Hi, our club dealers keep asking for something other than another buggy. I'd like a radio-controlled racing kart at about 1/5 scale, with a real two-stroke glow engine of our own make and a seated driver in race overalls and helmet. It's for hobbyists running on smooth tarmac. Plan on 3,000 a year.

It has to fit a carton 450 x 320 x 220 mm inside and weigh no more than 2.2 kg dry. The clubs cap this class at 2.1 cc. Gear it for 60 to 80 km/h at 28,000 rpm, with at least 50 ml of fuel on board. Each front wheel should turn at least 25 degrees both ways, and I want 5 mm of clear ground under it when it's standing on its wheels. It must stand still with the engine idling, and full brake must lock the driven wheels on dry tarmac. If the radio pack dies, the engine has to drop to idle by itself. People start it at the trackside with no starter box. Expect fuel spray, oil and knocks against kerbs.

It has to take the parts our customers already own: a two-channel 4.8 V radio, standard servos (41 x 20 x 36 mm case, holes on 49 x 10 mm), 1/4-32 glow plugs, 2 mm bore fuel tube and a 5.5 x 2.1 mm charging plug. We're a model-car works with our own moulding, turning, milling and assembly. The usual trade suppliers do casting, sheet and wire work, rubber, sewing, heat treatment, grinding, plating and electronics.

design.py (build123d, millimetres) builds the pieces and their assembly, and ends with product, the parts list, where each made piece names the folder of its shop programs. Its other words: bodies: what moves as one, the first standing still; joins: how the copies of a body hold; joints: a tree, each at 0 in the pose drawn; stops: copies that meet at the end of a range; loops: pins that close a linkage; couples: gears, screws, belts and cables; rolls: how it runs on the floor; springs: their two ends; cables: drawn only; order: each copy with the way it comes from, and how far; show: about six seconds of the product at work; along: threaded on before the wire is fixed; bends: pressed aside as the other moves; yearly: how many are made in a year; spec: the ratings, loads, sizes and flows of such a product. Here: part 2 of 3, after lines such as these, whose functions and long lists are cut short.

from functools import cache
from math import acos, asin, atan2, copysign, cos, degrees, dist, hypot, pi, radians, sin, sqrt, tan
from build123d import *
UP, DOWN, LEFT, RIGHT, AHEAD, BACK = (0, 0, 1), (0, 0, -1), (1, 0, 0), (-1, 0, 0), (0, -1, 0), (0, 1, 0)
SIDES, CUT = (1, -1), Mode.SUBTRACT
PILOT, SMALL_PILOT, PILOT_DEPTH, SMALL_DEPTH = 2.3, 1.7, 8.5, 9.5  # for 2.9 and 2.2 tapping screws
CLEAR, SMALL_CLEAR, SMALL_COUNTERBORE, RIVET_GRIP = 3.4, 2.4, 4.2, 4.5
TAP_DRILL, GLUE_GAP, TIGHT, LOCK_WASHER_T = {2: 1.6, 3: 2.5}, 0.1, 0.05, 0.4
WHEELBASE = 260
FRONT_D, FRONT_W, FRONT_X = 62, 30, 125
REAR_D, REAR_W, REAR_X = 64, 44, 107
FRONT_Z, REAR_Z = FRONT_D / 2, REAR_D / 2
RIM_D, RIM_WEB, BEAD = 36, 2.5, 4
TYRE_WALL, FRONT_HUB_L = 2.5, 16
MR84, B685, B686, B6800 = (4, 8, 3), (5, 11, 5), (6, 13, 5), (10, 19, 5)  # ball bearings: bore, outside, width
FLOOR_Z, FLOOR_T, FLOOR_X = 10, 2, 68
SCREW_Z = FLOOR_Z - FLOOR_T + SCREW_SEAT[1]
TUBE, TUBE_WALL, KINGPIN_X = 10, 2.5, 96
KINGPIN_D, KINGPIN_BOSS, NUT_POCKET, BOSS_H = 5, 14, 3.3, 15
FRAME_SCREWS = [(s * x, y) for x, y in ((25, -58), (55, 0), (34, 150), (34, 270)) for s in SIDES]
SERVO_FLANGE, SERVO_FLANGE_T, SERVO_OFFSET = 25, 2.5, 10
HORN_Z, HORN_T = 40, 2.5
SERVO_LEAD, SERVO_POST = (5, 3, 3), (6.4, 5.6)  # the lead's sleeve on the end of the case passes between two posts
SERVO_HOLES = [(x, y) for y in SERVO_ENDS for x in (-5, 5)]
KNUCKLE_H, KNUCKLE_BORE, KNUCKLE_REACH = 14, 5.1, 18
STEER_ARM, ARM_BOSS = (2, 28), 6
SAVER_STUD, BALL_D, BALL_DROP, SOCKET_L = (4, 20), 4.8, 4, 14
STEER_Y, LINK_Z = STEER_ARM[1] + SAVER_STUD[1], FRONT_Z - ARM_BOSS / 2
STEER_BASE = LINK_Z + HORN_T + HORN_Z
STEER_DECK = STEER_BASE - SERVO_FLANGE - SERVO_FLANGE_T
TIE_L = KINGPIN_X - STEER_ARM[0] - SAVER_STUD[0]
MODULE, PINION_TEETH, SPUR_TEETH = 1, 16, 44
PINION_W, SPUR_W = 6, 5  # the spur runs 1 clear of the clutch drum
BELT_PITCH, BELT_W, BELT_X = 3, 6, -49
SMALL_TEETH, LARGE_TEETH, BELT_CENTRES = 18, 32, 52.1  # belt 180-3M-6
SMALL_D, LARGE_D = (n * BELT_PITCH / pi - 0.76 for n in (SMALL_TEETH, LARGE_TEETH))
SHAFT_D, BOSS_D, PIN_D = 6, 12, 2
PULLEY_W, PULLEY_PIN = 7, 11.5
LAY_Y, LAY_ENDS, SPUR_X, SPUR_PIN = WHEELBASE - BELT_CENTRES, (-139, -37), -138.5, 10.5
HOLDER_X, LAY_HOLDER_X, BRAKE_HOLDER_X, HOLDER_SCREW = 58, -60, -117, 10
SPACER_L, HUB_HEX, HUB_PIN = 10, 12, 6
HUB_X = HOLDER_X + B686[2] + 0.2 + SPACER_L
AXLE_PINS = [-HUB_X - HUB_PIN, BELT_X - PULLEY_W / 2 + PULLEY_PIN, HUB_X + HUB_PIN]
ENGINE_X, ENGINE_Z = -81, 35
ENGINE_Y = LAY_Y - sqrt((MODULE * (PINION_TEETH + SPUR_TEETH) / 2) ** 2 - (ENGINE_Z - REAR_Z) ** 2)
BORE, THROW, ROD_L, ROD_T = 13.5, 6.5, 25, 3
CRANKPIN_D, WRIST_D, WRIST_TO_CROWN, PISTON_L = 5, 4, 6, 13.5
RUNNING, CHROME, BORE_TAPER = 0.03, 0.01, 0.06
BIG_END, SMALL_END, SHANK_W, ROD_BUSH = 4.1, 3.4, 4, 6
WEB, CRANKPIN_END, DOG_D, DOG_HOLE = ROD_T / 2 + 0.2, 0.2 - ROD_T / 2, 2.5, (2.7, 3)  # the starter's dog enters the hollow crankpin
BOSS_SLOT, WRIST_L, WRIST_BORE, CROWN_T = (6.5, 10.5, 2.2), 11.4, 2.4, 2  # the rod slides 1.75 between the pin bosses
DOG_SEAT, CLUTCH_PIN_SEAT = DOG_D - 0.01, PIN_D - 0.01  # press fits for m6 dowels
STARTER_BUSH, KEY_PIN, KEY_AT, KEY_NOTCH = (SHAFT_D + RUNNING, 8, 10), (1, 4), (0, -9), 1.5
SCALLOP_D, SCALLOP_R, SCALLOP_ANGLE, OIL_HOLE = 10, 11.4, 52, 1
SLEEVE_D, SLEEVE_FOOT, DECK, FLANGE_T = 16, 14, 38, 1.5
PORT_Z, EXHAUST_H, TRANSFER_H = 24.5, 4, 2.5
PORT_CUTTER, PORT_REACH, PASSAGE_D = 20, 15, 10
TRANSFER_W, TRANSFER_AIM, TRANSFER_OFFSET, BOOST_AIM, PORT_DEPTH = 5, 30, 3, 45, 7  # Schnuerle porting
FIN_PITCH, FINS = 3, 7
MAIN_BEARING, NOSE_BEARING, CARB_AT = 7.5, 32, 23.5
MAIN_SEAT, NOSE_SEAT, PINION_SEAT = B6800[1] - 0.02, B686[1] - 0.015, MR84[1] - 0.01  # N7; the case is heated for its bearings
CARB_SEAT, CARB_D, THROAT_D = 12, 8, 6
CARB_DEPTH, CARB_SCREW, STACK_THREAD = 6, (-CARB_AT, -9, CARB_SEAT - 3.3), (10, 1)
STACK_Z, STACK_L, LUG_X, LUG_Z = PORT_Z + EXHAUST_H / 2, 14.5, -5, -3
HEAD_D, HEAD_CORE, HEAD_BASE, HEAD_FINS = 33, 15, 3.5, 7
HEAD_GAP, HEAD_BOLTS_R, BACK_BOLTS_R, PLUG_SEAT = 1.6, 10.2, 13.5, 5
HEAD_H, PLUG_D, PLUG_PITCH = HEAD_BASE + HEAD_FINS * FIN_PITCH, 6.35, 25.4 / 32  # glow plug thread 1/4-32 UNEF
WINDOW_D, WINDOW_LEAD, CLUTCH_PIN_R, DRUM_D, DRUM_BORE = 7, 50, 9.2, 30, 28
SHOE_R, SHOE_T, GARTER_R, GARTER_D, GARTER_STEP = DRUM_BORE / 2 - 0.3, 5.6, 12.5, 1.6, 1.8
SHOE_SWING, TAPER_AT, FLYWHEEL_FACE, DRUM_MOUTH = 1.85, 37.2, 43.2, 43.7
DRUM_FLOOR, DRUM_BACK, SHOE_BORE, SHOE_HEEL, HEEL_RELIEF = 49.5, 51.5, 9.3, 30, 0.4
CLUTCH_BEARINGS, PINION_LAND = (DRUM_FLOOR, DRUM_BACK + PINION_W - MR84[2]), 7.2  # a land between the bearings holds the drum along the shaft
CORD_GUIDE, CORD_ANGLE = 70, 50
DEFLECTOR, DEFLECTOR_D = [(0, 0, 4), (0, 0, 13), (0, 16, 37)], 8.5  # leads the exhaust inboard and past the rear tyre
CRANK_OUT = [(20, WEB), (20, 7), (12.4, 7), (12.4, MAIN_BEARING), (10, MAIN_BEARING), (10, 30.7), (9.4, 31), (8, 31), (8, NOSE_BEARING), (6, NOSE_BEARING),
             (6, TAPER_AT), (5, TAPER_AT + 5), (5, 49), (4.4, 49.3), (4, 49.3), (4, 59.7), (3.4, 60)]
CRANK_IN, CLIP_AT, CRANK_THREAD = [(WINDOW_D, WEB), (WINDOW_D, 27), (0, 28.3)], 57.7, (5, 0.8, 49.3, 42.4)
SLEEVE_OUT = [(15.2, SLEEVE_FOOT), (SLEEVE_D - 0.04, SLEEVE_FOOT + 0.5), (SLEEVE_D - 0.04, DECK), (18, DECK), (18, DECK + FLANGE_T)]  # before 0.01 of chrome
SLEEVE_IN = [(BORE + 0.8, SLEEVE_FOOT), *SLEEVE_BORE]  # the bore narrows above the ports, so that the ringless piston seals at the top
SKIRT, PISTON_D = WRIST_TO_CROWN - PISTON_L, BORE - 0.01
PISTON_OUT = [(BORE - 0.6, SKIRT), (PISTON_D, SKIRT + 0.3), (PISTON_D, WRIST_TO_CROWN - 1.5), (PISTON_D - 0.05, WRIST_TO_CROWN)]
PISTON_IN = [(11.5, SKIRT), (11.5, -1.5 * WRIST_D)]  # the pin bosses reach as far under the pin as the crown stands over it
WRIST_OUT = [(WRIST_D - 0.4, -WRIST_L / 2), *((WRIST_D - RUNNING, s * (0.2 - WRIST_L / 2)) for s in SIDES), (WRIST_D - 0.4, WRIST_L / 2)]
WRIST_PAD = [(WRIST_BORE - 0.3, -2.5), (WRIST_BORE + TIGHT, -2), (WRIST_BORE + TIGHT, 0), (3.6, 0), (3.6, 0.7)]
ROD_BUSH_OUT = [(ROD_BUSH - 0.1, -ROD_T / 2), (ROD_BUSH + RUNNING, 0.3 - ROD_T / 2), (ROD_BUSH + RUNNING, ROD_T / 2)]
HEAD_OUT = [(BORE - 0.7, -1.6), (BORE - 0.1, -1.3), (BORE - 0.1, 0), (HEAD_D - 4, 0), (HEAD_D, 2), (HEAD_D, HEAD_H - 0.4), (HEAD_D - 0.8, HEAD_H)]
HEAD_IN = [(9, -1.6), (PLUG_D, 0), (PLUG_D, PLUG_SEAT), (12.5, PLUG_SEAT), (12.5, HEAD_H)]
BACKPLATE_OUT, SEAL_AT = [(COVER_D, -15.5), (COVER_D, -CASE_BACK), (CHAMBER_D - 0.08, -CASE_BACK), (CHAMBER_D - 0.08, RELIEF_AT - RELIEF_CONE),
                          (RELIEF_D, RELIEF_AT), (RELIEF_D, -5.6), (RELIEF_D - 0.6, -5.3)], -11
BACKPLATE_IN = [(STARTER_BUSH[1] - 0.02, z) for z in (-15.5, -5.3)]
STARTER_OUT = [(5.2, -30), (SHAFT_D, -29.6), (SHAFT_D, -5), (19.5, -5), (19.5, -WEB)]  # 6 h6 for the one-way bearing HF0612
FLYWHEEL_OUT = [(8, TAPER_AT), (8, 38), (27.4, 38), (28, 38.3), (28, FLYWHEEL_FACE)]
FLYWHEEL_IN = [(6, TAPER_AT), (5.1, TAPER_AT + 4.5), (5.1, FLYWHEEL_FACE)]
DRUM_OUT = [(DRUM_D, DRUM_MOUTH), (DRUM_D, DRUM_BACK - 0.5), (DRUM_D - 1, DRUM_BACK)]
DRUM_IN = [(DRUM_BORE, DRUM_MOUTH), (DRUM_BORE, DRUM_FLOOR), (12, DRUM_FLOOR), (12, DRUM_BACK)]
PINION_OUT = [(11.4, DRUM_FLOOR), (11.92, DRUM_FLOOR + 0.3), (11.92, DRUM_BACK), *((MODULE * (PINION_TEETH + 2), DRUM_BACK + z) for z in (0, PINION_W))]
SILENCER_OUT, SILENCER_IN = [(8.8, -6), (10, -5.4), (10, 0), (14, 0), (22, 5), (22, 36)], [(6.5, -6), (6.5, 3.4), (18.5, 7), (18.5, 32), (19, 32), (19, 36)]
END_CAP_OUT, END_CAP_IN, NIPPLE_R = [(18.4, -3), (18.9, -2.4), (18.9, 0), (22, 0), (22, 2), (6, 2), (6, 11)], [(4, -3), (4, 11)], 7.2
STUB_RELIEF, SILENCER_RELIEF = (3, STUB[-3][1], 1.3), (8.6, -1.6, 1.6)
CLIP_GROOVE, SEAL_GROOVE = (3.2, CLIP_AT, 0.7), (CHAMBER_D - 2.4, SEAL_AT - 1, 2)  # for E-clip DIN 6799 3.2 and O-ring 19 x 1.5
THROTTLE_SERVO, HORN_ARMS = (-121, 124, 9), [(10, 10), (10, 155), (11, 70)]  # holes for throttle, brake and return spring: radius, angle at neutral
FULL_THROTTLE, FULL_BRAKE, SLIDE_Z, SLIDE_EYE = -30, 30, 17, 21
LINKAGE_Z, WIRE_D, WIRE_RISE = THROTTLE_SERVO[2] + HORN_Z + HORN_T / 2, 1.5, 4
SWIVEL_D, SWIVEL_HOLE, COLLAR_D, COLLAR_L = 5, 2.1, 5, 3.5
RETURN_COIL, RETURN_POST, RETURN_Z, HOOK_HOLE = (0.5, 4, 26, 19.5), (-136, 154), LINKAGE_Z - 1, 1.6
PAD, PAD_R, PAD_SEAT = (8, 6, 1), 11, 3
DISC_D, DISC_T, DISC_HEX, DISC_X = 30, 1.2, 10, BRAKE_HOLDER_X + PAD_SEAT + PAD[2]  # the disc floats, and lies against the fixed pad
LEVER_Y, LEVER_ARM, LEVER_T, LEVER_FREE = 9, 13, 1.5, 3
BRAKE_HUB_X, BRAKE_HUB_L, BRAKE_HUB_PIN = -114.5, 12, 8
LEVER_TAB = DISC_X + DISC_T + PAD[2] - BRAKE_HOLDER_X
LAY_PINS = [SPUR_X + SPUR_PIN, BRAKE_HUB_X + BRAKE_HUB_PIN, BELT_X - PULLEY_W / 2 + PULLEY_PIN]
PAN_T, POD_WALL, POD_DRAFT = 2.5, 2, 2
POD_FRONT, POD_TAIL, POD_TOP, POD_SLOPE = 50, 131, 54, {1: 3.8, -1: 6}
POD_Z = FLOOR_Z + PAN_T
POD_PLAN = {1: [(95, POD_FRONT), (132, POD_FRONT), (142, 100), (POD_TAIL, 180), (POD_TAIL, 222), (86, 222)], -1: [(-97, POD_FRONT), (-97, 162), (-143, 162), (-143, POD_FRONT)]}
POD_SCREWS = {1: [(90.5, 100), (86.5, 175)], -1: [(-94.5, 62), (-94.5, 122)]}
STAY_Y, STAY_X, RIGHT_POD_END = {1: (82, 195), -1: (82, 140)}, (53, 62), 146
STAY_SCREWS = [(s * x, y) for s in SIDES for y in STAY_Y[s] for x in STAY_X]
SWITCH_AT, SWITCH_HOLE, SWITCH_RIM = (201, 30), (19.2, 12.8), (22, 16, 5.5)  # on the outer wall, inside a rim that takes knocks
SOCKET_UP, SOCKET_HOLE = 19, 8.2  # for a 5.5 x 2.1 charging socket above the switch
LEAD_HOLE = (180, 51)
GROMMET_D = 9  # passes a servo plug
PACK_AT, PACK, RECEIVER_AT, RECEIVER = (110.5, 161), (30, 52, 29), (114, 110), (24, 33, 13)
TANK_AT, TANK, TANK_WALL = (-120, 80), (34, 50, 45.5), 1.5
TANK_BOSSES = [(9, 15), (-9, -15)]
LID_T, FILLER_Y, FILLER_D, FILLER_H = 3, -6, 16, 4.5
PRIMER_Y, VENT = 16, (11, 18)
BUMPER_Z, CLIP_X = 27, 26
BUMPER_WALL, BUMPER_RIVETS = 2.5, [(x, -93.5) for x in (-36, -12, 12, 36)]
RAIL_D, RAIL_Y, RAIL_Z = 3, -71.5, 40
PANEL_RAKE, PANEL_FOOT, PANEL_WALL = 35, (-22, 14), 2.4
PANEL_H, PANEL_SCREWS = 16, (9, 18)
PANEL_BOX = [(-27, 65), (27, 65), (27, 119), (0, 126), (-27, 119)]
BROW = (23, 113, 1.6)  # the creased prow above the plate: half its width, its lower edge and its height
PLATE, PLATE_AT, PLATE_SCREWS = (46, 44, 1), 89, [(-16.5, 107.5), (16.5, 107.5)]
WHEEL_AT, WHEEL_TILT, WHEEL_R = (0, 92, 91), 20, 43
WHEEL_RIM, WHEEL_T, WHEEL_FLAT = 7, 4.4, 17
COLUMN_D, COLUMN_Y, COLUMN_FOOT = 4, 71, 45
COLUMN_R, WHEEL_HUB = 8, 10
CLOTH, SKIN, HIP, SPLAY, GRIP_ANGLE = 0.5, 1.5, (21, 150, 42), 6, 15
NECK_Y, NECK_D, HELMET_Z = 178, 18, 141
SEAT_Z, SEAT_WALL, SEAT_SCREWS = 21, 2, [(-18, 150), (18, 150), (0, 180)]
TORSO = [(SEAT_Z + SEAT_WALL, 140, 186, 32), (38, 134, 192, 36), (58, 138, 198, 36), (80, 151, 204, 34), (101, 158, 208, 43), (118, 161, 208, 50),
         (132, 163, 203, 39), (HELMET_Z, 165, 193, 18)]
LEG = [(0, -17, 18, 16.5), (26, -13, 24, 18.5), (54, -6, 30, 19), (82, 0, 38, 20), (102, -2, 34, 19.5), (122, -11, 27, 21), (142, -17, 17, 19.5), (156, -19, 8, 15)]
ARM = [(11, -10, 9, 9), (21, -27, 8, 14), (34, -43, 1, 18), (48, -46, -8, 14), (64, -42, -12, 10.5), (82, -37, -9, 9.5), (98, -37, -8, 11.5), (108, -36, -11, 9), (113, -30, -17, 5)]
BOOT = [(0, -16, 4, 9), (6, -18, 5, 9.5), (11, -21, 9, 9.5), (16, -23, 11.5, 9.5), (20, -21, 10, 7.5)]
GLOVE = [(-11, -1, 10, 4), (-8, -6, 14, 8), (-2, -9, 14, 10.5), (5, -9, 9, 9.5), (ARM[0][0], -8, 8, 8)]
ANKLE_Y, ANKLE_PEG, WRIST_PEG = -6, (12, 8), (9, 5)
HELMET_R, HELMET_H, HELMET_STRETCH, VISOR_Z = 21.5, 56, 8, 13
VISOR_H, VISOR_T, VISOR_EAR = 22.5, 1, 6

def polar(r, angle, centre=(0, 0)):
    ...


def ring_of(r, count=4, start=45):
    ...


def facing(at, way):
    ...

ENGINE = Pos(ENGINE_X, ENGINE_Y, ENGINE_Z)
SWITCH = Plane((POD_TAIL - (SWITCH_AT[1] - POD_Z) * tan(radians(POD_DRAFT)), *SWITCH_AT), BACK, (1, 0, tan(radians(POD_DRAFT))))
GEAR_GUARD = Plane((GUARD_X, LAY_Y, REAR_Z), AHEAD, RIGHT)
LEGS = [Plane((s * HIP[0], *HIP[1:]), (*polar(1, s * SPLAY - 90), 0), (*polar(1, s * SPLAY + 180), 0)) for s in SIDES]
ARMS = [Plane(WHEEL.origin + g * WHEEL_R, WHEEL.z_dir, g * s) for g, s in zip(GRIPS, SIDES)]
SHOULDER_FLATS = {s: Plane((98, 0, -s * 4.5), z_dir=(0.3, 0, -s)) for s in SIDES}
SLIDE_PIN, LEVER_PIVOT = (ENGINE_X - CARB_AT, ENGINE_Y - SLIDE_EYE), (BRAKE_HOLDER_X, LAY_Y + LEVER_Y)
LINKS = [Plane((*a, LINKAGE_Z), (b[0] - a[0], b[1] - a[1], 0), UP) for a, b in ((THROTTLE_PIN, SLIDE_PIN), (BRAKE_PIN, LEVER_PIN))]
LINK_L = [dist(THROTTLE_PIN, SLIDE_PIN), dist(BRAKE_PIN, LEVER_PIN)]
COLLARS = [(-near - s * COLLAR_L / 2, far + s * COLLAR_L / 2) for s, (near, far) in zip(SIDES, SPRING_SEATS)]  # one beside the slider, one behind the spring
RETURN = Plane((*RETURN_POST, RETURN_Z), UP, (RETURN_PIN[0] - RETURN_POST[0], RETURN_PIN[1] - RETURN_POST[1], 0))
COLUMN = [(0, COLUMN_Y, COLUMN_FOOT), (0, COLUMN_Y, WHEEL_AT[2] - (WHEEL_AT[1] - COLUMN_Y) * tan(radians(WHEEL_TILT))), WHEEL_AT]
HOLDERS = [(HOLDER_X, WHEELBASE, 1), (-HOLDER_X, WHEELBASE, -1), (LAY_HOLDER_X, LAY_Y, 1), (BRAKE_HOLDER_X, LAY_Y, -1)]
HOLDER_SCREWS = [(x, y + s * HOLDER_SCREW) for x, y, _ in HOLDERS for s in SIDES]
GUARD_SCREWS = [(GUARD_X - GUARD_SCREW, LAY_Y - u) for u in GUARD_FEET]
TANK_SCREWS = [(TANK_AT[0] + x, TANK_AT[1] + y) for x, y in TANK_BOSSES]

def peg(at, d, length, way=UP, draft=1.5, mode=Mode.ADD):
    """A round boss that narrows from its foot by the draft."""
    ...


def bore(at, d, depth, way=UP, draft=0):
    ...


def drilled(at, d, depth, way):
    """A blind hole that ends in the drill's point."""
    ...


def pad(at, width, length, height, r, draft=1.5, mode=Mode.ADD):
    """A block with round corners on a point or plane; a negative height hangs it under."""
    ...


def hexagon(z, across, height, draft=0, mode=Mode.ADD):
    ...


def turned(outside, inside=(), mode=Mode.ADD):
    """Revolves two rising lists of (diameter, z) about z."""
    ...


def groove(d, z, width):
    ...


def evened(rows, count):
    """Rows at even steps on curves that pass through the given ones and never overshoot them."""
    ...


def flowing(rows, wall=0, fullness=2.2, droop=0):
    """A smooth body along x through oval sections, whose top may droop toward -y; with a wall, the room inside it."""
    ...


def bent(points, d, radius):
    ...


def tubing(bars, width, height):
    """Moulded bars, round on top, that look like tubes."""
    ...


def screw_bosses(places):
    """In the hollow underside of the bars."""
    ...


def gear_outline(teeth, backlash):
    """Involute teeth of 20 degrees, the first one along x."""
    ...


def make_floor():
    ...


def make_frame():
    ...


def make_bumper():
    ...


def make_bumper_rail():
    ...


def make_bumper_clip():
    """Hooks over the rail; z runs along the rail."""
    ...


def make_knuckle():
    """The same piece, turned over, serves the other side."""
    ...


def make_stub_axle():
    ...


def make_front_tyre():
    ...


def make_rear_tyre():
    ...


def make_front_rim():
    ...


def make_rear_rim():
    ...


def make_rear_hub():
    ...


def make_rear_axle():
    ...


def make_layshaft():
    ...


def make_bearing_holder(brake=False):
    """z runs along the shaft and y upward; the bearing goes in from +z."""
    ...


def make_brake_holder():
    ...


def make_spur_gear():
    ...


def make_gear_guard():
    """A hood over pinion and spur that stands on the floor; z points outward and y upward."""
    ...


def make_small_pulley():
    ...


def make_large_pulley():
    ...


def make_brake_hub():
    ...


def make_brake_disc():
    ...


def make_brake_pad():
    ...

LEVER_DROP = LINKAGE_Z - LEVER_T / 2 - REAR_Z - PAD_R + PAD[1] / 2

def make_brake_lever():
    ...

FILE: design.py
def make_crankshaft():
    with BuildPart() as crank:
        turned(CRANK_OUT, CRANK_IN)
        groove(*CLIP_GROOVE)
        bore((0, 0, CARB_AT), WINDOW_D - 0.5, 6, (*polar(1, WINDOW_LEAD), 0))  # inlet window
        peg((THROW, 0, CRANKPIN_END), CRANKPIN_D - RUNNING, WEB - CRANKPIN_END, draft=0)
        drilled((THROW, 0, CRANKPIN_END), *DOG_HOLE, UP)
        for s in SIDES:  # the web is cut away beside the pin, to balance it and the big end
            bore((*polar(SCALLOP_R, s * SCALLOP_ANGLE), 0), SCALLOP_D, MAIN_BEARING)
    return crank.part


def rod_outline():
    with BuildSketch() as plan:
        Circle(BIG_END)
        with Locations((ROD_L, 0)):
            Circle(SMALL_END)
        Rectangle(ROD_L, SHANK_W, align=(Align.MIN, Align.CENTER))
        fillet(plan.vertices().filter_by(lambda v: abs(v.Y) > 1), 3)
    return plan.face()


ROD_EYES = [(0, ROD_BUSH), (ROD_L, WRIST_D)]


def make_connecting_rod():
    with BuildPart() as rod:
        extrude(rod_outline(), ROD_T / 2, both=True)
        for x, d in ROD_EYES:
            bore((x, 0, -ROD_T / 2), d, ROD_T)
        for (x, _), way in zip(ROD_EYES, (RIGHT, LEFT)):
            bore((x, 0, 0), OIL_HOLE, BIG_END + 1, way)
    return rod.part


def make_rod_bush():
    with BuildPart() as bush:
        turned(ROD_BUSH_OUT, [(CRANKPIN_D, -ROD_T / 2), (CRANKPIN_D, ROD_T / 2)])
        bore((0, 0, 0), OIL_HOLE, ROD_BUSH, RIGHT)
    return bush.part


def make_piston():
    """The slot for the rod leaves a boss at each end of the wrist pin."""
    with BuildPart() as piston:
        turned(PISTON_OUT, PISTON_IN)
        pad((0, 0, SKIRT), *BOSS_SLOT[:2], PISTON_L - CROWN_T, BOSS_SLOT[2], 0, CUT)
        bore((-BORE, 0, 0), WRIST_D, 2 * BORE, LEFT)
    return piston.part


def make_wrist_pin():
    with BuildPart() as tube:
        turned(WRIST_OUT, [(WRIST_BORE, -WRIST_L / 2), (WRIST_BORE, WRIST_L / 2)])
    return tube.part


def make_wrist_pad():
    """Keeps the floating pin off the bore; it is wider than the ports are high."""
    with BuildPart() as button:
        turned(WRIST_PAD)
    return button.part


def transfer_ports():
    """The mouth of each port, z outward: two aim away from the exhaust, the third up the wall that faces it."""
    x, y = polar(-TRANSFER_OFFSET, 90 + TRANSFER_AIM, polar(9.5, TRANSFER_AIM))
    u, v = polar(1, TRANSFER_AIM)
    boost = Plane((0, -BORE / 2, PORT_Z + 0.6), LEFT, (0, *polar(-1, BOOST_AIM))).offset(4.5)
    return [*(Plane((s * x, y, PORT_Z + TRANSFER_H / 2), (-v, s * u, 0), (s * u, v, 0)) for s in SIDES), boost]


def make_sleeve():
    with BuildPart() as sleeve:
        turned(SLEEVE_OUT, SLEEVE_IN)
        bore((0, PORT_REACH, PORT_Z), PORT_CUTTER, EXHAUST_H)
        with BuildSketch(*transfer_ports()):
            SlotOverall(TRANSFER_W, TRANSFER_H)
        extrude(amount=-PORT_DEPTH, mode=CUT)
        bore((*KEY_AT, DECK), KEY_NOTCH, FLANGE_T)
    return sleeve.part


HEAD_GROOVES = [HEAD_BASE + k * FIN_PITCH for k in range(HEAD_FINS)]


def make_cylinder_head():
    with BuildPart() as head:
        turned(HEAD_OUT, HEAD_IN)
        for z in HEAD_GROOVES:
            groove(HEAD_CORE, z, HEAD_GAP)
        with Locations(*ring_of(HEAD_BOLTS_R)):
            bore((0, 0, 0), SMALL_CLEAR, HEAD_BASE)
            bore((0, 0, HEAD_BASE), SMALL_COUNTERBORE, HEAD_H)
    return head.part


def make_backplate():
    with BuildPart() as plate:
        turned(BACKPLATE_OUT, BACKPLATE_IN)
        groove(*SEAL_GROOVE)
        with Locations(*ring_of(BACK_BOLTS_R)):
            Hole(SMALL_CLEAR / 2)
    return plate.part


def make_starter_shaft():
    with BuildPart() as shaft:
        turned(STARTER_OUT)
        with Locations((THROW, 0)):
            Hole(DOG_SEAT / 2)
    return shaft.part


def make_flywheel():
    with BuildPart() as wheel:
        turned(FLYWHEEL_OUT, FLYWHEEL_IN)
        with Locations(*ring_of(CLUTCH_PIN_R, 2, 0)):
            bore((0, 0, FLYWHEEL_FACE), CLUTCH_PIN_SEAT, 6, DOWN)
    return wheel.part


def make_clutch_shoe():
    """The garter spring lies in the step beside the flywheel; the heel is relieved, so that it swings clear of the nut's corners."""
    seat = GARTER_R - GARTER_D / 2 + 0.1
    with BuildPart() as shoe:
        with BuildSketch(Plane.XZ.rotated((0, 0, -SHOE_HEEL))):
            Polygon((SHOE_BORE / 2, 0), (seat, 0), (seat, GARTER_STEP), (SHOE_R, GARTER_STEP), (SHOE_R, SHOE_T), (SHOE_BORE / 2, SHOE_T), align=None)
        revolve(axis=Axis.Z, revolution_arc=170)
        bore((*polar(HEEL_RELIEF, -SHOE_HEEL), 0), SHOE_BORE, SHOE_T)
        with Locations((CLUTCH_PIN_R, 0)):
            Hole(PIN_D / 2 + 0.05)
    return shoe.part

def make_clutch_drum():
    with BuildPart() as drum:
        turned(DRUM_OUT, DRUM_IN)
    return drum.part

def make_pinion():
    with BuildPart() as pinion:
        turned(PINION_OUT[:3])
        with Locations((0, 0, DRUM_BACK)):
            add(Solid.extrude(gear_outline(PINION_TEETH, 0.05).face(), (0, 0, PINION_W)))
        bore((0, 0, DRUM_FLOOR), PINION_LAND, DRUM_BACK + PINION_W - DRUM_FLOOR)
        for z in CLUTCH_BEARINGS:
            bore((0, 0, z), PINION_SEAT, MR84[2])
    return pinion.part


def make_silencer():
    with BuildPart() as can:
        turned(SILENCER_OUT, SILENCER_IN)
        groove(*SILENCER_RELIEF)
    return can.part


def make_silencer_cap():
    with BuildPart() as cap:
        turned(END_CAP_OUT, END_CAP_IN)
        with Locations((NIPPLE_R, 0)):
            Hole(1.5)
    return cap.part


# Pods and tank
def pod_plan(side, inset=0):
    with BuildSketch() as plan:
        Polygon(*POD_PLAN[side], align=None)
        fillet(plan.vertices(), 7)
        offset(amount=-inset)
    return plan.face()


def pod_body(side, wall=0):
    with BuildPart() as body:
        extrude(pod_plan(side, wall), 60, taper=POD_DRAFT)
        split(bisect_by=Plane((0, POD_FRONT, POD_TOP - POD_Z - wall), LEFT, (0, -tan(radians(POD_SLOPE[side])), 1)), keep=Keep.BOTTOM)
        fillet(body.faces().sort_by(Axis.Z)[-1].edges(), 3 - wall)
    return body.part


def pod(side):
    with BuildPart() as cover:
        add(pod_body(side))
        with Locations(*POD_SCREWS[side]):
            peg((0, 0, 0), 7.5, 9.5)
            bore((0, 0, 0), PILOT, 8)
        add(pod_body(side, POD_WALL), mode=CUT)
        if side > 0:
            wall, (length, height, proud) = Plane(SWITCH.origin - (0, 0, POD_Z), BACK, LEFT), SWITCH_RIM
            with BuildPart():
                pad(wall.offset(-1), length + 4, height + 4, proud + 1, 3)
                pad(wall.offset(proud), length, height, -proud - 1, 1, mode=CUT)
            pad(wall.offset(1), *SWITCH_HOLE, -5, 0.1, 0, CUT)  # rocker switch cut-out
            bore(wall.from_local_coords((0, SOCKET_UP, 1)), SOCKET_HOLE, 5, RIGHT)
            bore((80, LEAD_HOLE[0], LEAD_HOLE[1] - POD_Z), GROMMET_D, 15, LEFT)
        else:
            pad((*TANK_AT, 30), TANK[0] + 2, TANK[1] + 2, 20, 3.5, 0, CUT)
            split(bisect_by=Plane((0, RIGHT_POD_END, 0), z_dir=AHEAD))
    return cover.part


def make_left_pod():
    return pod(1)


def make_right_pod():
    return pod(-1)


def pod_stay(side):
    """Two arms and the pan that carries a pod."""
    bars = [((side * STAY_X[0], y), (side * x, y)) for y, x in zip(STAY_Y[side], (88, 82) if side > 0 else (91, 91))]
    with BuildPart() as stay:
        extrude(pod_plan(side), PAN_T)
        for (_, y), (x, _) in bars:
            pad((x + side * 3, y, 0), 20, 20, PAN_T, 3, 0)
        for bar in bars:
            add(tubing([bar], TUBE, TUBE))
            add(tubing([bar], TUBE - 2 * TUBE_WALL, TUBE - TUBE_WALL), mode=CUT)
        screw_bosses(p for p in STAY_SCREWS if p[0] * side > 0)
        with Locations(*POD_SCREWS[side]):
            peg((0, 0, 0), 10, PAN_T, draft=0)
            bore((0, 0, 0), CLEAR, PAN_T)
        if side > 0:  # a well for the battery
            pad((*PACK_AT, PAN_T), PACK[0] + 4.4, PACK[1] + 4.4, 3, 3)
            pad((*PACK_AT, PAN_T + 3), PACK[0] + 0.6, PACK[1] + 0.6, -3, 1.5, mode=CUT)
        else:  # a bay for the servo
            x, y, z = THROTTLE_SERVO
            for u, v in SERVO_HOLES:
                pad((x + u + copysign(0.9, u), y + v, PAN_T), *SERVO_POST, z + SERVO_FLANGE - POD_Z, 2, 0.7)
            pad(Plane(RETURN.origin - RETURN.z_dir * 2 - (0, 0, RETURN_Z - PAN_T), RETURN.z_dir, UP), 9, 3.6, RETURN_Z + 3 - POD_Z, 1.5, 1)  # post for the return spring
            pad((x, y + SERVO_OFFSET, 0), 21, 41.5, PAN_T, 1, 0, CUT)
            for u, v in SERVO_HOLES:
                bore((x + u, y + v, z + SERVO_FLANGE - FLOOR_Z), SMALL_PILOT, SMALL_DEPTH - 2, DOWN)
            with Locations(*TANK_SCREWS):
                bore((0, 0, 0), CLEAR, PAN_T)
    return stay.part


def make_left_stay():
    return pod_stay(1)


HOOK = (RETURN.origin - RETURN.y_dir * 2 - (0, 0, FLOOR_Z), HOOK_HOLE, 4, RETURN.y_dir)


def make_right_stay():
    with BuildPart() as stay:
        add(pod_stay(-1))
        bore(*HOOK)
    return stay.part


def make_tank():
    width, length, height = TANK
    with BuildPart() as tank:
        pad((0, 0, height), width, length, -height, 4, 0.8)
        pad((0, 0, height), width - 2 * TANK_WALL, length - 2 * TANK_WALL, TANK_WALL - height, 4 - TANK_WALL, 0.8, CUT)
        with Locations(*TANK_BOSSES):
            peg((0, 0, 1), 6, 8.5)
            bore((0, 0, 0), PILOT, 8)
    return tank.part


TANK_HOLES = [(0, FILLER_Y, LID_T + FILLER_H, FILLER_D, 7, 0.7), (0, PRIMER_Y, LID_T, 6, 6, 0), (*VENT, LID_T + 6, 1.6, 9, 0.7)]


def make_tank_top():
    width, length, _ = TANK
    with BuildPart() as top:
        pad((0, 0, 0), width + 1, length + 1, LID_T, 3)
        pad((0, 0, 0), width - 2 * TANK_WALL - 0.2, length - 2 * TANK_WALL - 0.2, -2, 2.4)  # locating lip
        pad((0, 0, -2), width - 6.4, length - 6.4, 2.8, 1, mode=CUT)
        peg((0, FILLER_Y, LID_T), FILLER_D + 4.5, FILLER_H)
        peg((*VENT, LID_T), 3.6, 6)  # for 2 mm bore tube
        peg((0, PRIMER_Y, 0.8), 8.4, 3.8, DOWN)
        for x, y, z, d, depth, draft in TANK_HOLES:
            bore((x, y, z), d, depth, DOWN, draft)
    return top.part


def make_fuel_cap():
    with BuildPart() as cap:
        plug = [(FILLER_D - 1, -9.5), (FILLER_D + 1.5, -7.4), (FILLER_D + 0.8, -6.7), (FILLER_D + 0.8, 0)]  # its bead catches under the lid
        turned([*plug, (24, 0), (28, 2), (28, 4), (26, 4.5)], [(11, -9.5), (10.5, 1)])
        pad((0, -6, 4.5), 11.5, 9, 5.5, 1.5)
    return cap.part


# Panel, steering wheel and seat
def panel_body(wall=0):
    """A round stem that widens into the box behind the number plate."""
    with BuildPart() as body:
        with BuildSketch() as plan:
            Polygon(*PANEL_BOX, align=None)
            fillet(plan.vertices(), 5)
            offset(amount=-wall)
        extrude(amount=PANEL_H - wall, taper=3)
        fillet(body.edges().group_by(Axis.Z)[-1], 3.2 - wall)
        with Locations(facing((0, 0, -4.5), BACK)):
            turned([(d - 2 * wall, y) for d, y in ((14, 1 + wall), (26, 4 + wall), (38.5, 70))])
        split(bisect_by=Plane.XY)
    return body.part


def make_front_panel():
    with BuildPart() as room:
        add(panel_body(PANEL_WALL))
        pad((0, 8, PANEL_H), 9.4, 29.4, -PANEL_H, 4.5, mode=CUT)  # boss for the screws
        pad((0, 41, PANEL_H), 2.8, 42, -PANEL_H, 1, 1, CUT)  # rib that leans on the frame
    with BuildPart() as panel:
        add(panel_body())
        add(room.part, mode=CUT)
        half, edge, height = BROW
        with BuildSketch(Plane.XY.offset(PANEL_H - 0.2), mode=Mode.PRIVATE) as brow:
            Polygon((-half, edge), (half, edge), (half - 2, PANEL_BOX[2][1] - 3), (0, PANEL_BOX[3][1] - 5), (2 - half, PANEL_BOX[2][1] - 3), align=None)
        loft([brow.sketch.face(), Vertex(0, edge + 2, PANEL_H + height)], ruled=True)
        for u in PANEL_SCREWS:
            bore((0, u, 12), 6.2, 10, DOWN, 1)
            bore((0, u, 0), CLEAR, 2)
        with Locations(*PLATE_SCREWS):
            peg((0, 0, PANEL_H - 1), 5, SMALL_DEPTH, DOWN)
            bore((0, 0, PANEL_H), SMALL_PILOT, SMALL_DEPTH - 0.5, DOWN)
    return panel.part


def make_number_plate():
    with BuildPart() as plate:
        pad((0, PLATE_AT, 0), *PLATE, 2, 0)
        with Locations(*PLATE_SCREWS):
            Hole(1.5)
    return plate.part


def make_steering_column():
    """It carries the wheel that the figure holds."""
    return bent(COLUMN, COLUMN_D, COLUMN_R)


def make_steering_wheel():
    with BuildPart() as wheel:
        with BuildSketch() as plan:
            Circle(WHEEL_R)
            split(bisect_by=Plane((0, -WHEEL_FLAT, 0), z_dir=BACK))  # flat bottom over the thighs
            fillet(plan.vertices().group_by(Axis.Y)[0], 12)
            offset(amount=-WHEEL_RIM, mode=CUT)
        extrude(amount=WHEEL_T / 2, both=True)
        fillet(wheel.edges().filter_by(lambda e: abs(e.center().Z) > 1), 2)
        Box(2 * WHEEL_R - WHEEL_RIM, 5, 2.4)
        Box(6, WHEEL_FLAT - WHEEL_RIM / 2, 2.4, align=(Align.CENTER, Align.MAX, Align.CENTER))
        peg((0, 0, 0), 10, WHEEL_HUB, DOWN)
        peg((0, 0, 0), 10, 2.5)
        bore((0, 0, 0), COLUMN_D + GLUE_GAP, WHEEL_HUB, DOWN)
    return wheel.part


SEAT_RIM = Plane((0, 131, SEAT_Z + 3), LEFT, (0, -0.8, 1))


def seat_body(wall=0):
    with BuildPart() as body:
        for z, front, back, half in ((SEAT_Z + wall, 130, 194, 43), (105, 122, 224, 45.5)):
            with BuildSketch(Plane((0, (front + back) / 2, z))):
                RectangleRounded(2 * (half - wall), back - front - 2 * wall, 16 - wall)
        loft(ruled=True)
        fillet(body.edges().group_by(Axis.Z)[0], 2.5 - wall)
    return body.part


def make_seat():
    with BuildPart() as seat:
        add(seat_body())
        add(seat_body(SEAT_WALL), mode=CUT)
        split(bisect_by=SEAT_RIM, keep=Keep.BOTTOM)
        with Locations(*SEAT_SCREWS):
            peg((0, 0, SEAT_Z), 7, SEAT_Z - FLOOR_Z, DOWN)
            bore((0, 0, FLOOR_Z), PILOT, SEAT_Z - FLOOR_Z)
    return seat.part


# Driver
UPRIGHT = Plane((0, 0, 0), UP, RIGHT)


def slimmed(rows, cloth):
    return [(x, y0 + cloth, y1 - cloth, half - cloth) for x, y0, y1, half in rows]


def torso_shape(cloth=CLOTH, wall=0):
    """Flats take the thighs and the shoulders."""
    flats = [Plane(leg.origin, z_dir=leg.x_dir) for leg in LEGS] + [Plane(arm.location * SHOULDER_FLATS[s].location).reverse() for arm, s in zip(ARMS, SIDES)]
    with BuildPart() as body:
        add(flowing(list(evened(slimmed(TORSO, cloth), 11)), wall, 2.4).moved(UPRIGHT.location))
        for flat in flats:
            split(bisect_by=flat.offset(-cloth - wall), keep=Keep.BOTTOM)
    return body.part


def leg_shape(cloth=CLOTH, wall=0):
    return flowing(slimmed(LEG, cloth), wall)


def arm_shape(side, cloth=CLOTH, wall=0):
    with BuildPart() as body:
        add(flowing(slimmed(ARM, cloth), wall))
        split(bisect_by=SHOULDER_FLATS[side].offset(-cloth - wall), keep=Keep.BOTTOM)
        if cloth:
            split(bisect_by=Plane.YZ.offset(ARM[-1][0] - cloth - wall), keep=Keep.BOTTOM)
    return body.part


def torso_body(wall=0):
    """Hollow plastic shapes fill the suit."""
    with BuildPart() as body:
        add(torso_shape(CLOTH, wall))
        peg((0, NECK_Y, HELMET_Z - 3), NECK_D - 2 * wall, 7, draft=0)
    return body.part


def leg_body(wall=0):
    with BuildPart() as body:
        add(leg_shape(CLOTH, wall))
        peg((LEG[-1][0] - 3, ANKLE_Y, 0), ANKLE_PEG[0] - 2 * wall, ANKLE_PEG[1] + 3, LEFT, 0)
        if wall:
            peg((LEG[-1][0] - wall, ANKLE_Y, 0), ANKLE_PEG[0] - wall, 1, LEFT, 45)
    return body.part


def arm_body(side, wall=0):
    with BuildPart() as body:
        add(arm_shape(side, CLOTH, wall))
        peg((ARM[0][0] + 2, 0, 0), WRIST_PEG[0] - 2 * wall, WRIST_PEG[1] + 2, RIGHT, 0)
        if wall:
            peg((ARM[0][0] + wall, 0, 0), WRIST_PEG[0] - wall, 1, RIGHT, 45)
    return body.part


def helmet_body(wall=0):
    r, brow = HELMET_R - wall, VISOR_Z + VISOR_H
    with BuildSketch(Plane.XZ) as half:
        with BuildLine():
            Polyline((0, HELMET_H - wall), (0, wall), (r - 5 + wall / 2, wall))
            TangentArc((r, VISOR_Z), (r - 5 + wall / 2, wall), tangent=(0, -1))
            Line((r, VISOR_Z), (r, brow))
            EllipticalCenterArc((0, brow), r, HELMET_H - brow - wall, arc_size=90)
        make_face()
    with BuildPart() as body:
        with Locations((0, HELMET_STRETCH / 2), Pos(0, -HELMET_STRETCH / 2) * Rot(0, 0, 180)):
            add(Solid.revolve(half.sketch.face(), 180, Axis.Z))
            add(Solid.extrude(half.sketch.face(), (0, -HELMET_STRETCH, 0)))
        if not wall:
            for z in (4, 7, 10):  # chin vents
                with Locations((0, 2.6 - HELMET_STRETCH / 2 + (VISOR_Z - z) ** 2 / 38, z)):
                    Torus(HELMET_R + 3, 0.8, major_angle=180, rotation=(0, 0, 180), align=None, mode=CUT)
    return body.part


def hollow(body, *side):
    with BuildPart() as shell:
        add(body(*side))
        add(body(*side, SKIN), mode=CUT)
    return shell.part


def make_torso():
    return hollow(torso_body)


def make_leg():
    return hollow(leg_body)


def make_left_arm():
    return hollow(arm_body, 1)


def make_right_arm():
    return hollow(arm_body, -1)


def suit_panel(way, shape, *side):
    """The cloth on one half of the body or of a limb; the seams run down its middle."""
    with BuildPart() as panel:
        add(shape(*side, 0))
        add(shape(*side), mode=CUT)
        split(bisect_by=Plane((0, 0, 0), z_dir=way))
    return panel.part


def make_suit_body_left():
    return suit_panel(LEFT, torso_shape)


def make_suit_body_right():
    return suit_panel(RIGHT, torso_shape)


def make_suit_leg_left():
    return suit_panel(DOWN, leg_shape)


def make_suit_leg_right():
    return suit_panel(UP, leg_shape)


def make_suit_left_arm_outer():
    return suit_panel(UP, arm_shape, 1)


def make_suit_left_arm_inner():
    return suit_panel(DOWN, arm_shape, 1)


def make_suit_right_arm_outer():
    return suit_panel(DOWN, arm_shape, -1)


def make_suit_right_arm_inner():
    return suit_panel(UP, arm_shape, -1)


def make_helmet():
    with BuildPart() as helmet:
        add(hollow(helmet_body))
        bore((0, 0, 0), NECK_D + 0.2, SKIN)
        bore((0, 0, SKIN), NECK_D + 2, 1, DOWN, 45)
    return helmet.part


def make_visor():
    with BuildPart() as visor:
        with BuildSketch():
            with Locations((0, 20)):
                SlotCenterToCenter(40, 2 * (HELMET_R + VISOR_T), 90)
                SlotCenterToCenter(40, 2 * HELMET_R, 90, mode=CUT)
            split(bisect_by=Plane((0, VISOR_EAR, 0), z_dir=AHEAD))
        extrude(amount=VISOR_H)
        fillet(visor.edges().filter_by(Axis.X).group_by(Axis.Y)[-1], 5)
    return visor.part


def make_boot():
    with BuildPart() as boot:
        add(flowing(BOOT, fullness=2.5))
        bore((0, ANKLE_Y, 0), ANKLE_PEG[0] + 0.1, 12, LEFT)
    return boot.part


def make_glove():
    with BuildPart() as glove:
        add(flowing(GLOVE))
        pad((0, 10, -15), WHEEL_T, 20, 30, 2, 0, CUT)
        bore((ARM[0][0], 0, 0), WRIST_PEG[0] + 0.1, WRIST_PEG[1] + 0.5, RIGHT)
    return glove.part


# Bought parts
@cache
def round_part(*outside, hole=0):
    with BuildPart() as part:
        turned(outside, [(hole, outside[0][1]), (hole, outside[-1][1])] if hole else ())
    return part.part


def sleeve_of(hole, d, length):
    return round_part((d, 0), (d, length), hole=hole)


def screw(d, length, head, height):
    return round_part((0.75 * d, -length), (d, 0.4 - length), (d, 0), (head, 0), (head, height))


def pin(d, length):
    return sleeve_of(0, d, length)


def rings(size):
    hole, d, width = size
    return sleeve_of(hole, hole + 0.32 * (d - hole), width), sleeve_of(hole + 0.38 * (d - hole), d, width)


def make_nut(d, across, height, collar=0):
    with BuildPart() as nut:
        hexagon(0, across, height)
        if collar:
            peg((0, 0, height), across - 0.4, collar, draft=10)
        Hole(d / 2)
    return nut.part


def make_kingpin():
    with BuildPart() as bolt:
        add(round_part((4, -31), (4, -25), (4.98, -25), (4.98, 0), (9, 0), (9, 4)))
        hexagon(1.5, 3, 2.5, mode=CUT)
    return bolt.part


def make_ball_stud():
    with BuildPart() as stud:
        Sphere(BALL_D / 2)
        peg((0, 0, 1), 3, BALL_DROP + 5, draft=0)
        hexagon(BALL_DROP - 1.2, 4.5, 1.2)
    return stud.part


def make_ball_socket():
    with BuildPart() as socket:
        Cylinder(3.8, 4)
        peg((3, 0, 0), 5, SOCKET_L - 3, LEFT, 0)
        Sphere(BALL_D / 2 + 0.03, mode=CUT)
        bore((SOCKET_L, 0, 0), 3, 9, RIGHT)
    return socket.part


def make_servo():
    with BuildPart() as servo:
        pad((0, SERVO_OFFSET, 0), 19.8, 40.4, 36, 1.5, 0)
        pad((0, SERVO_OFFSET, SERVO_FLANGE), 18, 54, SERVO_FLANGE_T, 2, 0)
        with Locations(*SERVO_HOLES):
            Hole(1.3)
        pad((0, SERVO_OFFSET - 19.6 - SERVO_LEAD[1] / 2, 4), *SERVO_LEAD, 0.5, 0)
        bore((0, 0, 36), 6.1, 8, DOWN)
    return servo.part


def horn(holes, hole_d):
    with BuildPart() as output:
        with BuildSketch(Plane.XY.offset(HORN_Z)):
            for x, y in holes:
                SlotCenterPoint((x / 2, y / 2), (x, y), 3.5 + hole_d)
            Circle(4.5)
            with Locations(*holes):
                Circle(hole_d / 2, mode=CUT)
        extrude(amount=HORN_T)
        peg((0, 0, 28), 6, HORN_Z - 28, draft=0)
    return output.part

def make_carburettor():
    """Slide carburettor: spigot, throat, slide barrel that ends in the idle stop, and upright needle."""
    z = SLIDE_Z - CARB_SEAT
    with BuildPart() as carb:
        turned([(CARB_D - 0.04, 0.2 - CARB_DEPTH), (CARB_D - 0.04, 0), (10.5, 0), (10.5, 13), (9, 13), (9, 19)])
        peg((0, 6, z), 9.6, 22, AHEAD, 0)
        with Locations((0, -12.5)):
            turned([(6, z), (6, 22), (4, 22), (4, 24), (7, 24), (7, 28)])
        pad((0, -12.5, 28), 8, 0.8, -1.2, 0.1, 0, CUT)  # screwdriver slot
        peg((0, -12.5, 17), 3, 9, RIGHT, 0)
        Hole(THROAT_D / 2)
        bore((0, THROAT_D / 2 - 1, z), 7, 20, AHEAD)
    return carb.part


def make_throttle_slide():
    with BuildPart() as slide:
        peg((0, THROAT_D / 2 - 1, 0), 6.95, 18.5, AHEAD, 0)  # 1 mm idle gap
        z = LINKAGE_Z - ENGINE_Z - SLIDE_Z
        pad((0, 2 - SLIDE_EYE, z - LEVER_T / 2), 5, 9, LEVER_T, 2.4, 0)
        with Locations((0, -SLIDE_EYE)):
            Hole(SWIVEL_HOLE / 2)
    return slide.part


def make_air_filter():
    with BuildPart() as cleaner:
        peg((0, 0, 0), 12, 7, draft=0)
        with Locations(Pos(0, 0, 7) * Rot(0, -32, 0)):
            Sphere(5.9)
            turned([(11, 0), (11, 10), (22, 10), (22, 26)])
            bore((0, 0, 0), 7, 26)
        bore((0, 0, 0), 8.8, 6.5)
    return cleaner.part


def make_recoil_starter():
    with BuildPart() as starter:
        turned([(30, -18), (34, -15), (34, 0)])
        bore((0, 0, 0), SHAFT_D + 0.05, 15.5, DOWN)
        with Locations(Pos(13, 0, -10) * Rot(0, 0, CORD_ANGLE)):
            peg((0, 0, 0), 6, CORD_GUIDE, LEFT, 0)
            peg((CORD_GUIDE, -12, 0), 6.5, 24, BACK, 0)
        with Locations(*ring_of(BACK_BOLTS_R)):
            bore((0, 0, 0), SMALL_CLEAR, 1.2, DOWN)
            bore((0, 0, -1.2), 4.4, 17, DOWN)
    return starter.part


def make_glow_plug():
    with BuildPart() as plug:
        turned([(PLUG_D, -PLUG_SEAT), (PLUG_D, 0), (8, 0), (8, 4), (2, 4), (2, 9)], [(3, -PLUG_SEAT), (3, -1)])
        hexagon(0.5, 8, 3.5)
    return plug.part


def make_primer():
    with BuildPart() as primer:
        turned([(3, TANK_WALL + 1 - TANK[2] - LID_T), (3, -12), (6, -12), (6, 0), (8.5, 0), (8.5, 7), (2, 7), (2, 13), (5, 13), (5.5, 21)])
        peg((0, 0, 4), 3, 10, BACK, 0)
    return primer.part


def make_swivel(arm=LEVER_T, sliding=False):
    """Pushrod connector; z = 0 is the middle of the arm that it turns in, and the rod lies along x."""
    seat = arm / 2
    with BuildPart() as swivel:
        turned([(2, -seat - 1.25), (2, -seat - 0.55), (1.5, -seat - 0.55), (1.5, -seat - 0.1), (2, -seat - 0.1), (2, seat), (SWIVEL_D, seat), (SWIVEL_D, WIRE_RISE + (2 if sliding else 3.8))])
        bore((-3, 0, WIRE_RISE), WIRE_D + 0.1 * sliding, 6, LEFT)
        if not sliding:
            bore((0, 0, WIRE_RISE), 3, 4)
    return swivel.part


def make_collar():
    with BuildPart() as collar:
        peg((-COLLAR_L / 2, 0, 0), COLLAR_D, COLLAR_L, LEFT, 0)
        bore((-COLLAR_L / 2, 0, 0), WIRE_D, COLLAR_L, LEFT)
        bore((0, 0, 0), 2, COLLAR_D)
    return collar.part


def make_deflector():
    with BuildPart() as elbow:
        add(bent(DEFLECTOR, DEFLECTOR_D, 6))
        add(bent(DEFLECTOR, END_CAP_OUT[-1][0] - 0.2, 6), mode=CUT)
    return elbow.part


def make_switch():
    with BuildPart() as switch:
        pad((0, 0, 0), 21, 15, 2, 1, 0)
        pad((0, 0, 0), 19, 12.7, -11, 0.2, 0)
        pad((0, 0, 2), 16.6, 10, 3, 1, 0)
        pad((0, 0, -11), 7.8, 4.8, -6.1, 0.2, 0)
    return switch.part


def make_socket():
    with BuildPart() as socket:
        turned([(6.5, -13), (6.5, -8), (8, -8), (8, 0), (10, 0), (10, 2)])
        bore((0, 0, 2), 5.6, 10, DOWN)
    return socket.part


def make_case(size, r):
    with BuildPart() as case:
        pad((0, 0, 0), *size, r, 0)
    return case.part


def make_belt():
    """Drawn as its back, without teeth"""
    slant = degrees(asin((LARGE_D - SMALL_D) / 2 / BELT_CENTRES))
    with BuildPart() as belt:
        with BuildSketch() as loop:
            for grow, mode in ((1.2, Mode.ADD), (0.02, CUT)):
                with BuildLine():
                    small, large = ([polar(d / 2 + grow, a, (0, y)) for a in (-slant, turn, 180 + slant)] for d, y, turn in ((SMALL_D, 0, -90), (LARGE_D, BELT_CENTRES, 90)))
                    ThreePointArc(*small), ThreePointArc(*large), Line(small[0], large[0]), Line(small[2], large[2])
                make_face(mode=mode)
        extrude(amount=BELT_W / 2, both=True)
    return belt.part


def make_ring(r, cord):
    with BuildPart() as ring:
        Torus(r, cord / 2)
    return ring.part


def on_shaft(x, y=WHEELBASE, z=REAR_Z, side=1):
    """z along the shaft toward that side."""
    return Pos(x, y, z) * Rot(0, 90 * side, 0)


def under(places, z=SCREW_Z):
    return [Pos(x, y, z) * Rot(180, 0, 0) for x, y in places]


def on_rod(link, x):
    return link.location * Pos(x, 0, WIRE_RISE)


if __name__ == "__main__":
    tapping, small_tapping, m3, m2 = screw(2.9, 9.5, 5.5, 2.4), screw(2.2, 9.5, 4.2, 1.8), screw(3, 10, 5.5, 3), screw(2, 8, 3.8, 2)
    rivet = round_part((6.5, -RIVET_GRIP - 1), (6.5, -RIVET_GRIP), (3.2, -RIVET_GRIP), (3.2, 0), (6.5, 0), (5, 1))
    sliders, swivels = [link.location for link in LINKS], [link.location * Pos(length, 0, 0) for link, length in zip(LINKS, LINK_L)]
    collars, along = [on_rod(link, x) for link, places in zip(LINKS, COLLARS) for x in places], Rot(0, 90, 0)
    locknut, servo, holder, lining = make_nut(4, 7, 3.2, 1.8), make_servo(), make_bearing_holder(), make_brake_pad()
    stub, knuckle, stud, socket = make_stub_axle(), make_knuckle(), make_ball_stud(), make_ball_socket()
    front = [on_shaft(s * FRONT_X, 0, FRONT_Z, s) for s in SIDES]
    rear = [on_shaft(s * REAR_X, side=s) for s in SIDES]
    holders = [Plane((x, y, REAR_Z), (0, s, 0), (s, 0, 0)).location for x, y, s in HOLDERS]
    wheel_bearings = [w * Pos(0, 0, z) for w in front for z in (-FRONT_HUB_L / 2, FRONT_HUB_L / 2 - B685[2])]
    balls = [Pos(s * x, STEER_ARM[1], LINK_Z - BALL_DROP) * Rot(0, 0, turn + 90 - 90 * s) for s in SIDES for x, turn in ((SAVER_STUD[0], 0), (SAVER_STUD[0] + TIE_L, 180))]
    steering, throttle = Pos(0, STEER_Y, STEER_BASE) * Rot(180, 0, 0), Pos(*THROTTLE_SERVO)
    lever = Pos(*LEVER_PIVOT, LINKAGE_Z - LEVER_T / 2) * Rot(0, 0, LEVER_FREE)
    head, carb = ENGINE * Pos(0, 0, DECK + FLANGE_T), ENGINE * Pos(-CARB_AT, 0, CARB_SEAT)
    exhaust, tank_top = ENGINE * Pos(0, STACK_L, STACK_Z) * Rot(-90, 0, 0) * Rot(0, 0, -90), Pos(*TANK_AT, POD_Z + TANK[2])
    end_cap, helmet, mesh = exhaust * Pos(0, 0, SILENCER_OUT[-1][1]), Pos(0, NECK_Y, HELMET_Z), degrees(atan2(LAY_Y - ENGINE_Y, REAR_Z - ENGINE_Z))
    both = lambda places, part: [place * part for place in places]
    assembly = Compound(children=[
        Pos(0, 0, FLOOR_Z - FLOOR_T) * make_floor(),  # Floor-1
        Pos(0, 0, FLOOR_Z) * make_frame(),  # Frame-1
        *both(under(FRAME_SCREWS), tapping),  # Frame screw
        Pos(0, 0, BUMPER_Z) * make_bumper(),  # Bumper-1
        *both(under(BUMPER_RIVETS, FLOOR_Z - FLOOR_T), rivet),  # Bumper rivet
        make_bumper_rail(),  # Bumper rail-1
        *both([Plane((s * CLIP_X, RAIL_Y, RAIL_Z), BACK, LEFT).location for s in SIDES], make_bumper_clip()),  # Bumper clip
        *both([facing((s * CLIP_X, RAIL_Y - RAIL_D / 2, BUMPER_Z), BACK) for s in SIDES], rivet),  # Clip rivet
        *both([Pos(s * KINGPIN_X, 0, FRONT_Z) * Rot(0, 90 - 90 * s, 0) for s in SIDES], knuckle),  # Knuckle
        *both([Pos(s * KINGPIN_X, 0, FRONT_Z + KNUCKLE_H / 2 + 0.3) for s in SIDES], make_kingpin()),  # Kingpin
        *both(under([(s * KINGPIN_X, 0) for s in SIDES], FLOOR_Z + NUT_POCKET), locknut),  # Kingpin nut
        *both([on_shaft(s * (KINGPIN_X + KNUCKLE_REACH), 0, FRONT_Z, s) for s in SIDES], stub),  # Stub axle
        *both(wheel_bearings, rings(B685)[0]),  # Wheel bearing inner
        *both(wheel_bearings, rings(B685)[1]),  # Wheel bearing outer
        *both(front, make_front_rim()),  # Front rim
        *both(front, make_front_tyre()),  # Front tyre
        *both(rear, make_rear_rim()),  # Rear rim
        *both(rear, make_rear_tyre()),  # Rear tyre
        *both([w * Pos(0, 0, FRONT_HUB_L / 2 + 0.2) for w in front] + [w * Pos(0, 0, RIM_WEB / 2) for w in rear], locknut),  # Wheel nut
        steering * servo,  # Steering servo-1
        steering * horn([(s * SAVER_STUD[0], SAVER_STUD[1]) for s in SIDES], 3.1),  # Steering horn-1
        *both([Pos(s * SAVER_STUD[0], STEER_ARM[1], LINK_Z + HORN_T) for s in SIDES], make_nut(3, 5.5, 2.4)),  # Horn nut, thread lock
        *both([Pos(x, STEER_Y - y, STEER_DECK + SERVO_FLANGE_T) for x, y in SERVO_HOLES], small_tapping),  # Steering servo screw
        *both(balls, stud),  # Ball stud
        *both(balls, socket),  # Ball socket
        *both([b * Pos(6, 0, 0) * Rot(0, -90, 0) for b in balls[::2]], round_part((3, 12 - TIE_L), (3, 0))),  # Tie rod
        *both(holders[:3], holder),  # Bearing holder
        holders[3] * make_brake_holder(),  # Brake holder-1
        *both(under(HOLDER_SCREWS), tapping),  # Holder screw
        *both(holders, rings(B686)[0]),  # Shaft bearing inner
        *both(holders, rings(B686)[1]),  # Shaft bearing outer
        on_shaft(0) * make_rear_axle(),  # Rear axle-1
        *both([on_shaft(s * (HUB_X - SPACER_L), side=s) for s in SIDES], sleeve_of(6.2, 8, SPACER_L)),  # Axle spacer
        *both([on_shaft(s * HUB_X, side=s) for s in SIDES], make_rear_hub()),  # Rear hub
        *both([Pos(x, WHEELBASE, REAR_Z - 5) for x in AXLE_PINS[::2]] + [Pos(LAY_PINS[1], LAY_Y, REAR_Z - 5)], pin(PIN_D, 10)),  # Hub pin
        on_shaft(BELT_X - PULLEY_W / 2) * make_large_pulley(),  # Large pulley-1
        on_shaft(0, LAY_Y) * make_layshaft(),  # Layshaft-1
        on_shaft(BELT_X - PULLEY_W / 2, LAY_Y) * make_small_pulley(),  # Small pulley-1
        on_shaft(BELT_X, LAY_Y) * make_belt(),  # Belt-1
        on_shaft(SPUR_X, LAY_Y) * make_spur_gear(),  # Spur gear-1
        GEAR_GUARD.location * make_gear_guard(),  # Gear guard-1
        *both(under(GUARD_SCREWS), tapping),  # Guard screw
        on_shaft(BRAKE_HUB_X, LAY_Y) * Rot(0, 0, 90) * make_brake_hub(),  # Brake hub-1
        *both([Pos(x, LAY_Y, REAR_Z - 6) for x in LAY_PINS[::2]] + [Pos(AXLE_PINS[1], WHEELBASE, REAR_Z - 6)], pin(PIN_D, 12)),  # Drive pin
        on_shaft(DISC_X, LAY_Y) * Rot(0, 0, 90) * make_brake_disc(),  # Brake disc-1
        Plane((BRAKE_HOLDER_X + PAD_SEAT, LAY_Y, REAR_Z + PAD_R), BACK, LEFT).location * lining,  # Brake pad-1
        lever * Plane((LEVER_TAB, -LEVER_Y, PAD[1] / 2 - LEVER_DROP), BACK, RIGHT).location * lining,  # Brake pad-2
        lever * make_brake_lever(),  # Brake lever-1
        lever * Pos(0, 0, LEVER_T + 0.2) * sleeve_of(2.7, 6, 0.5),  # Lever washer-1
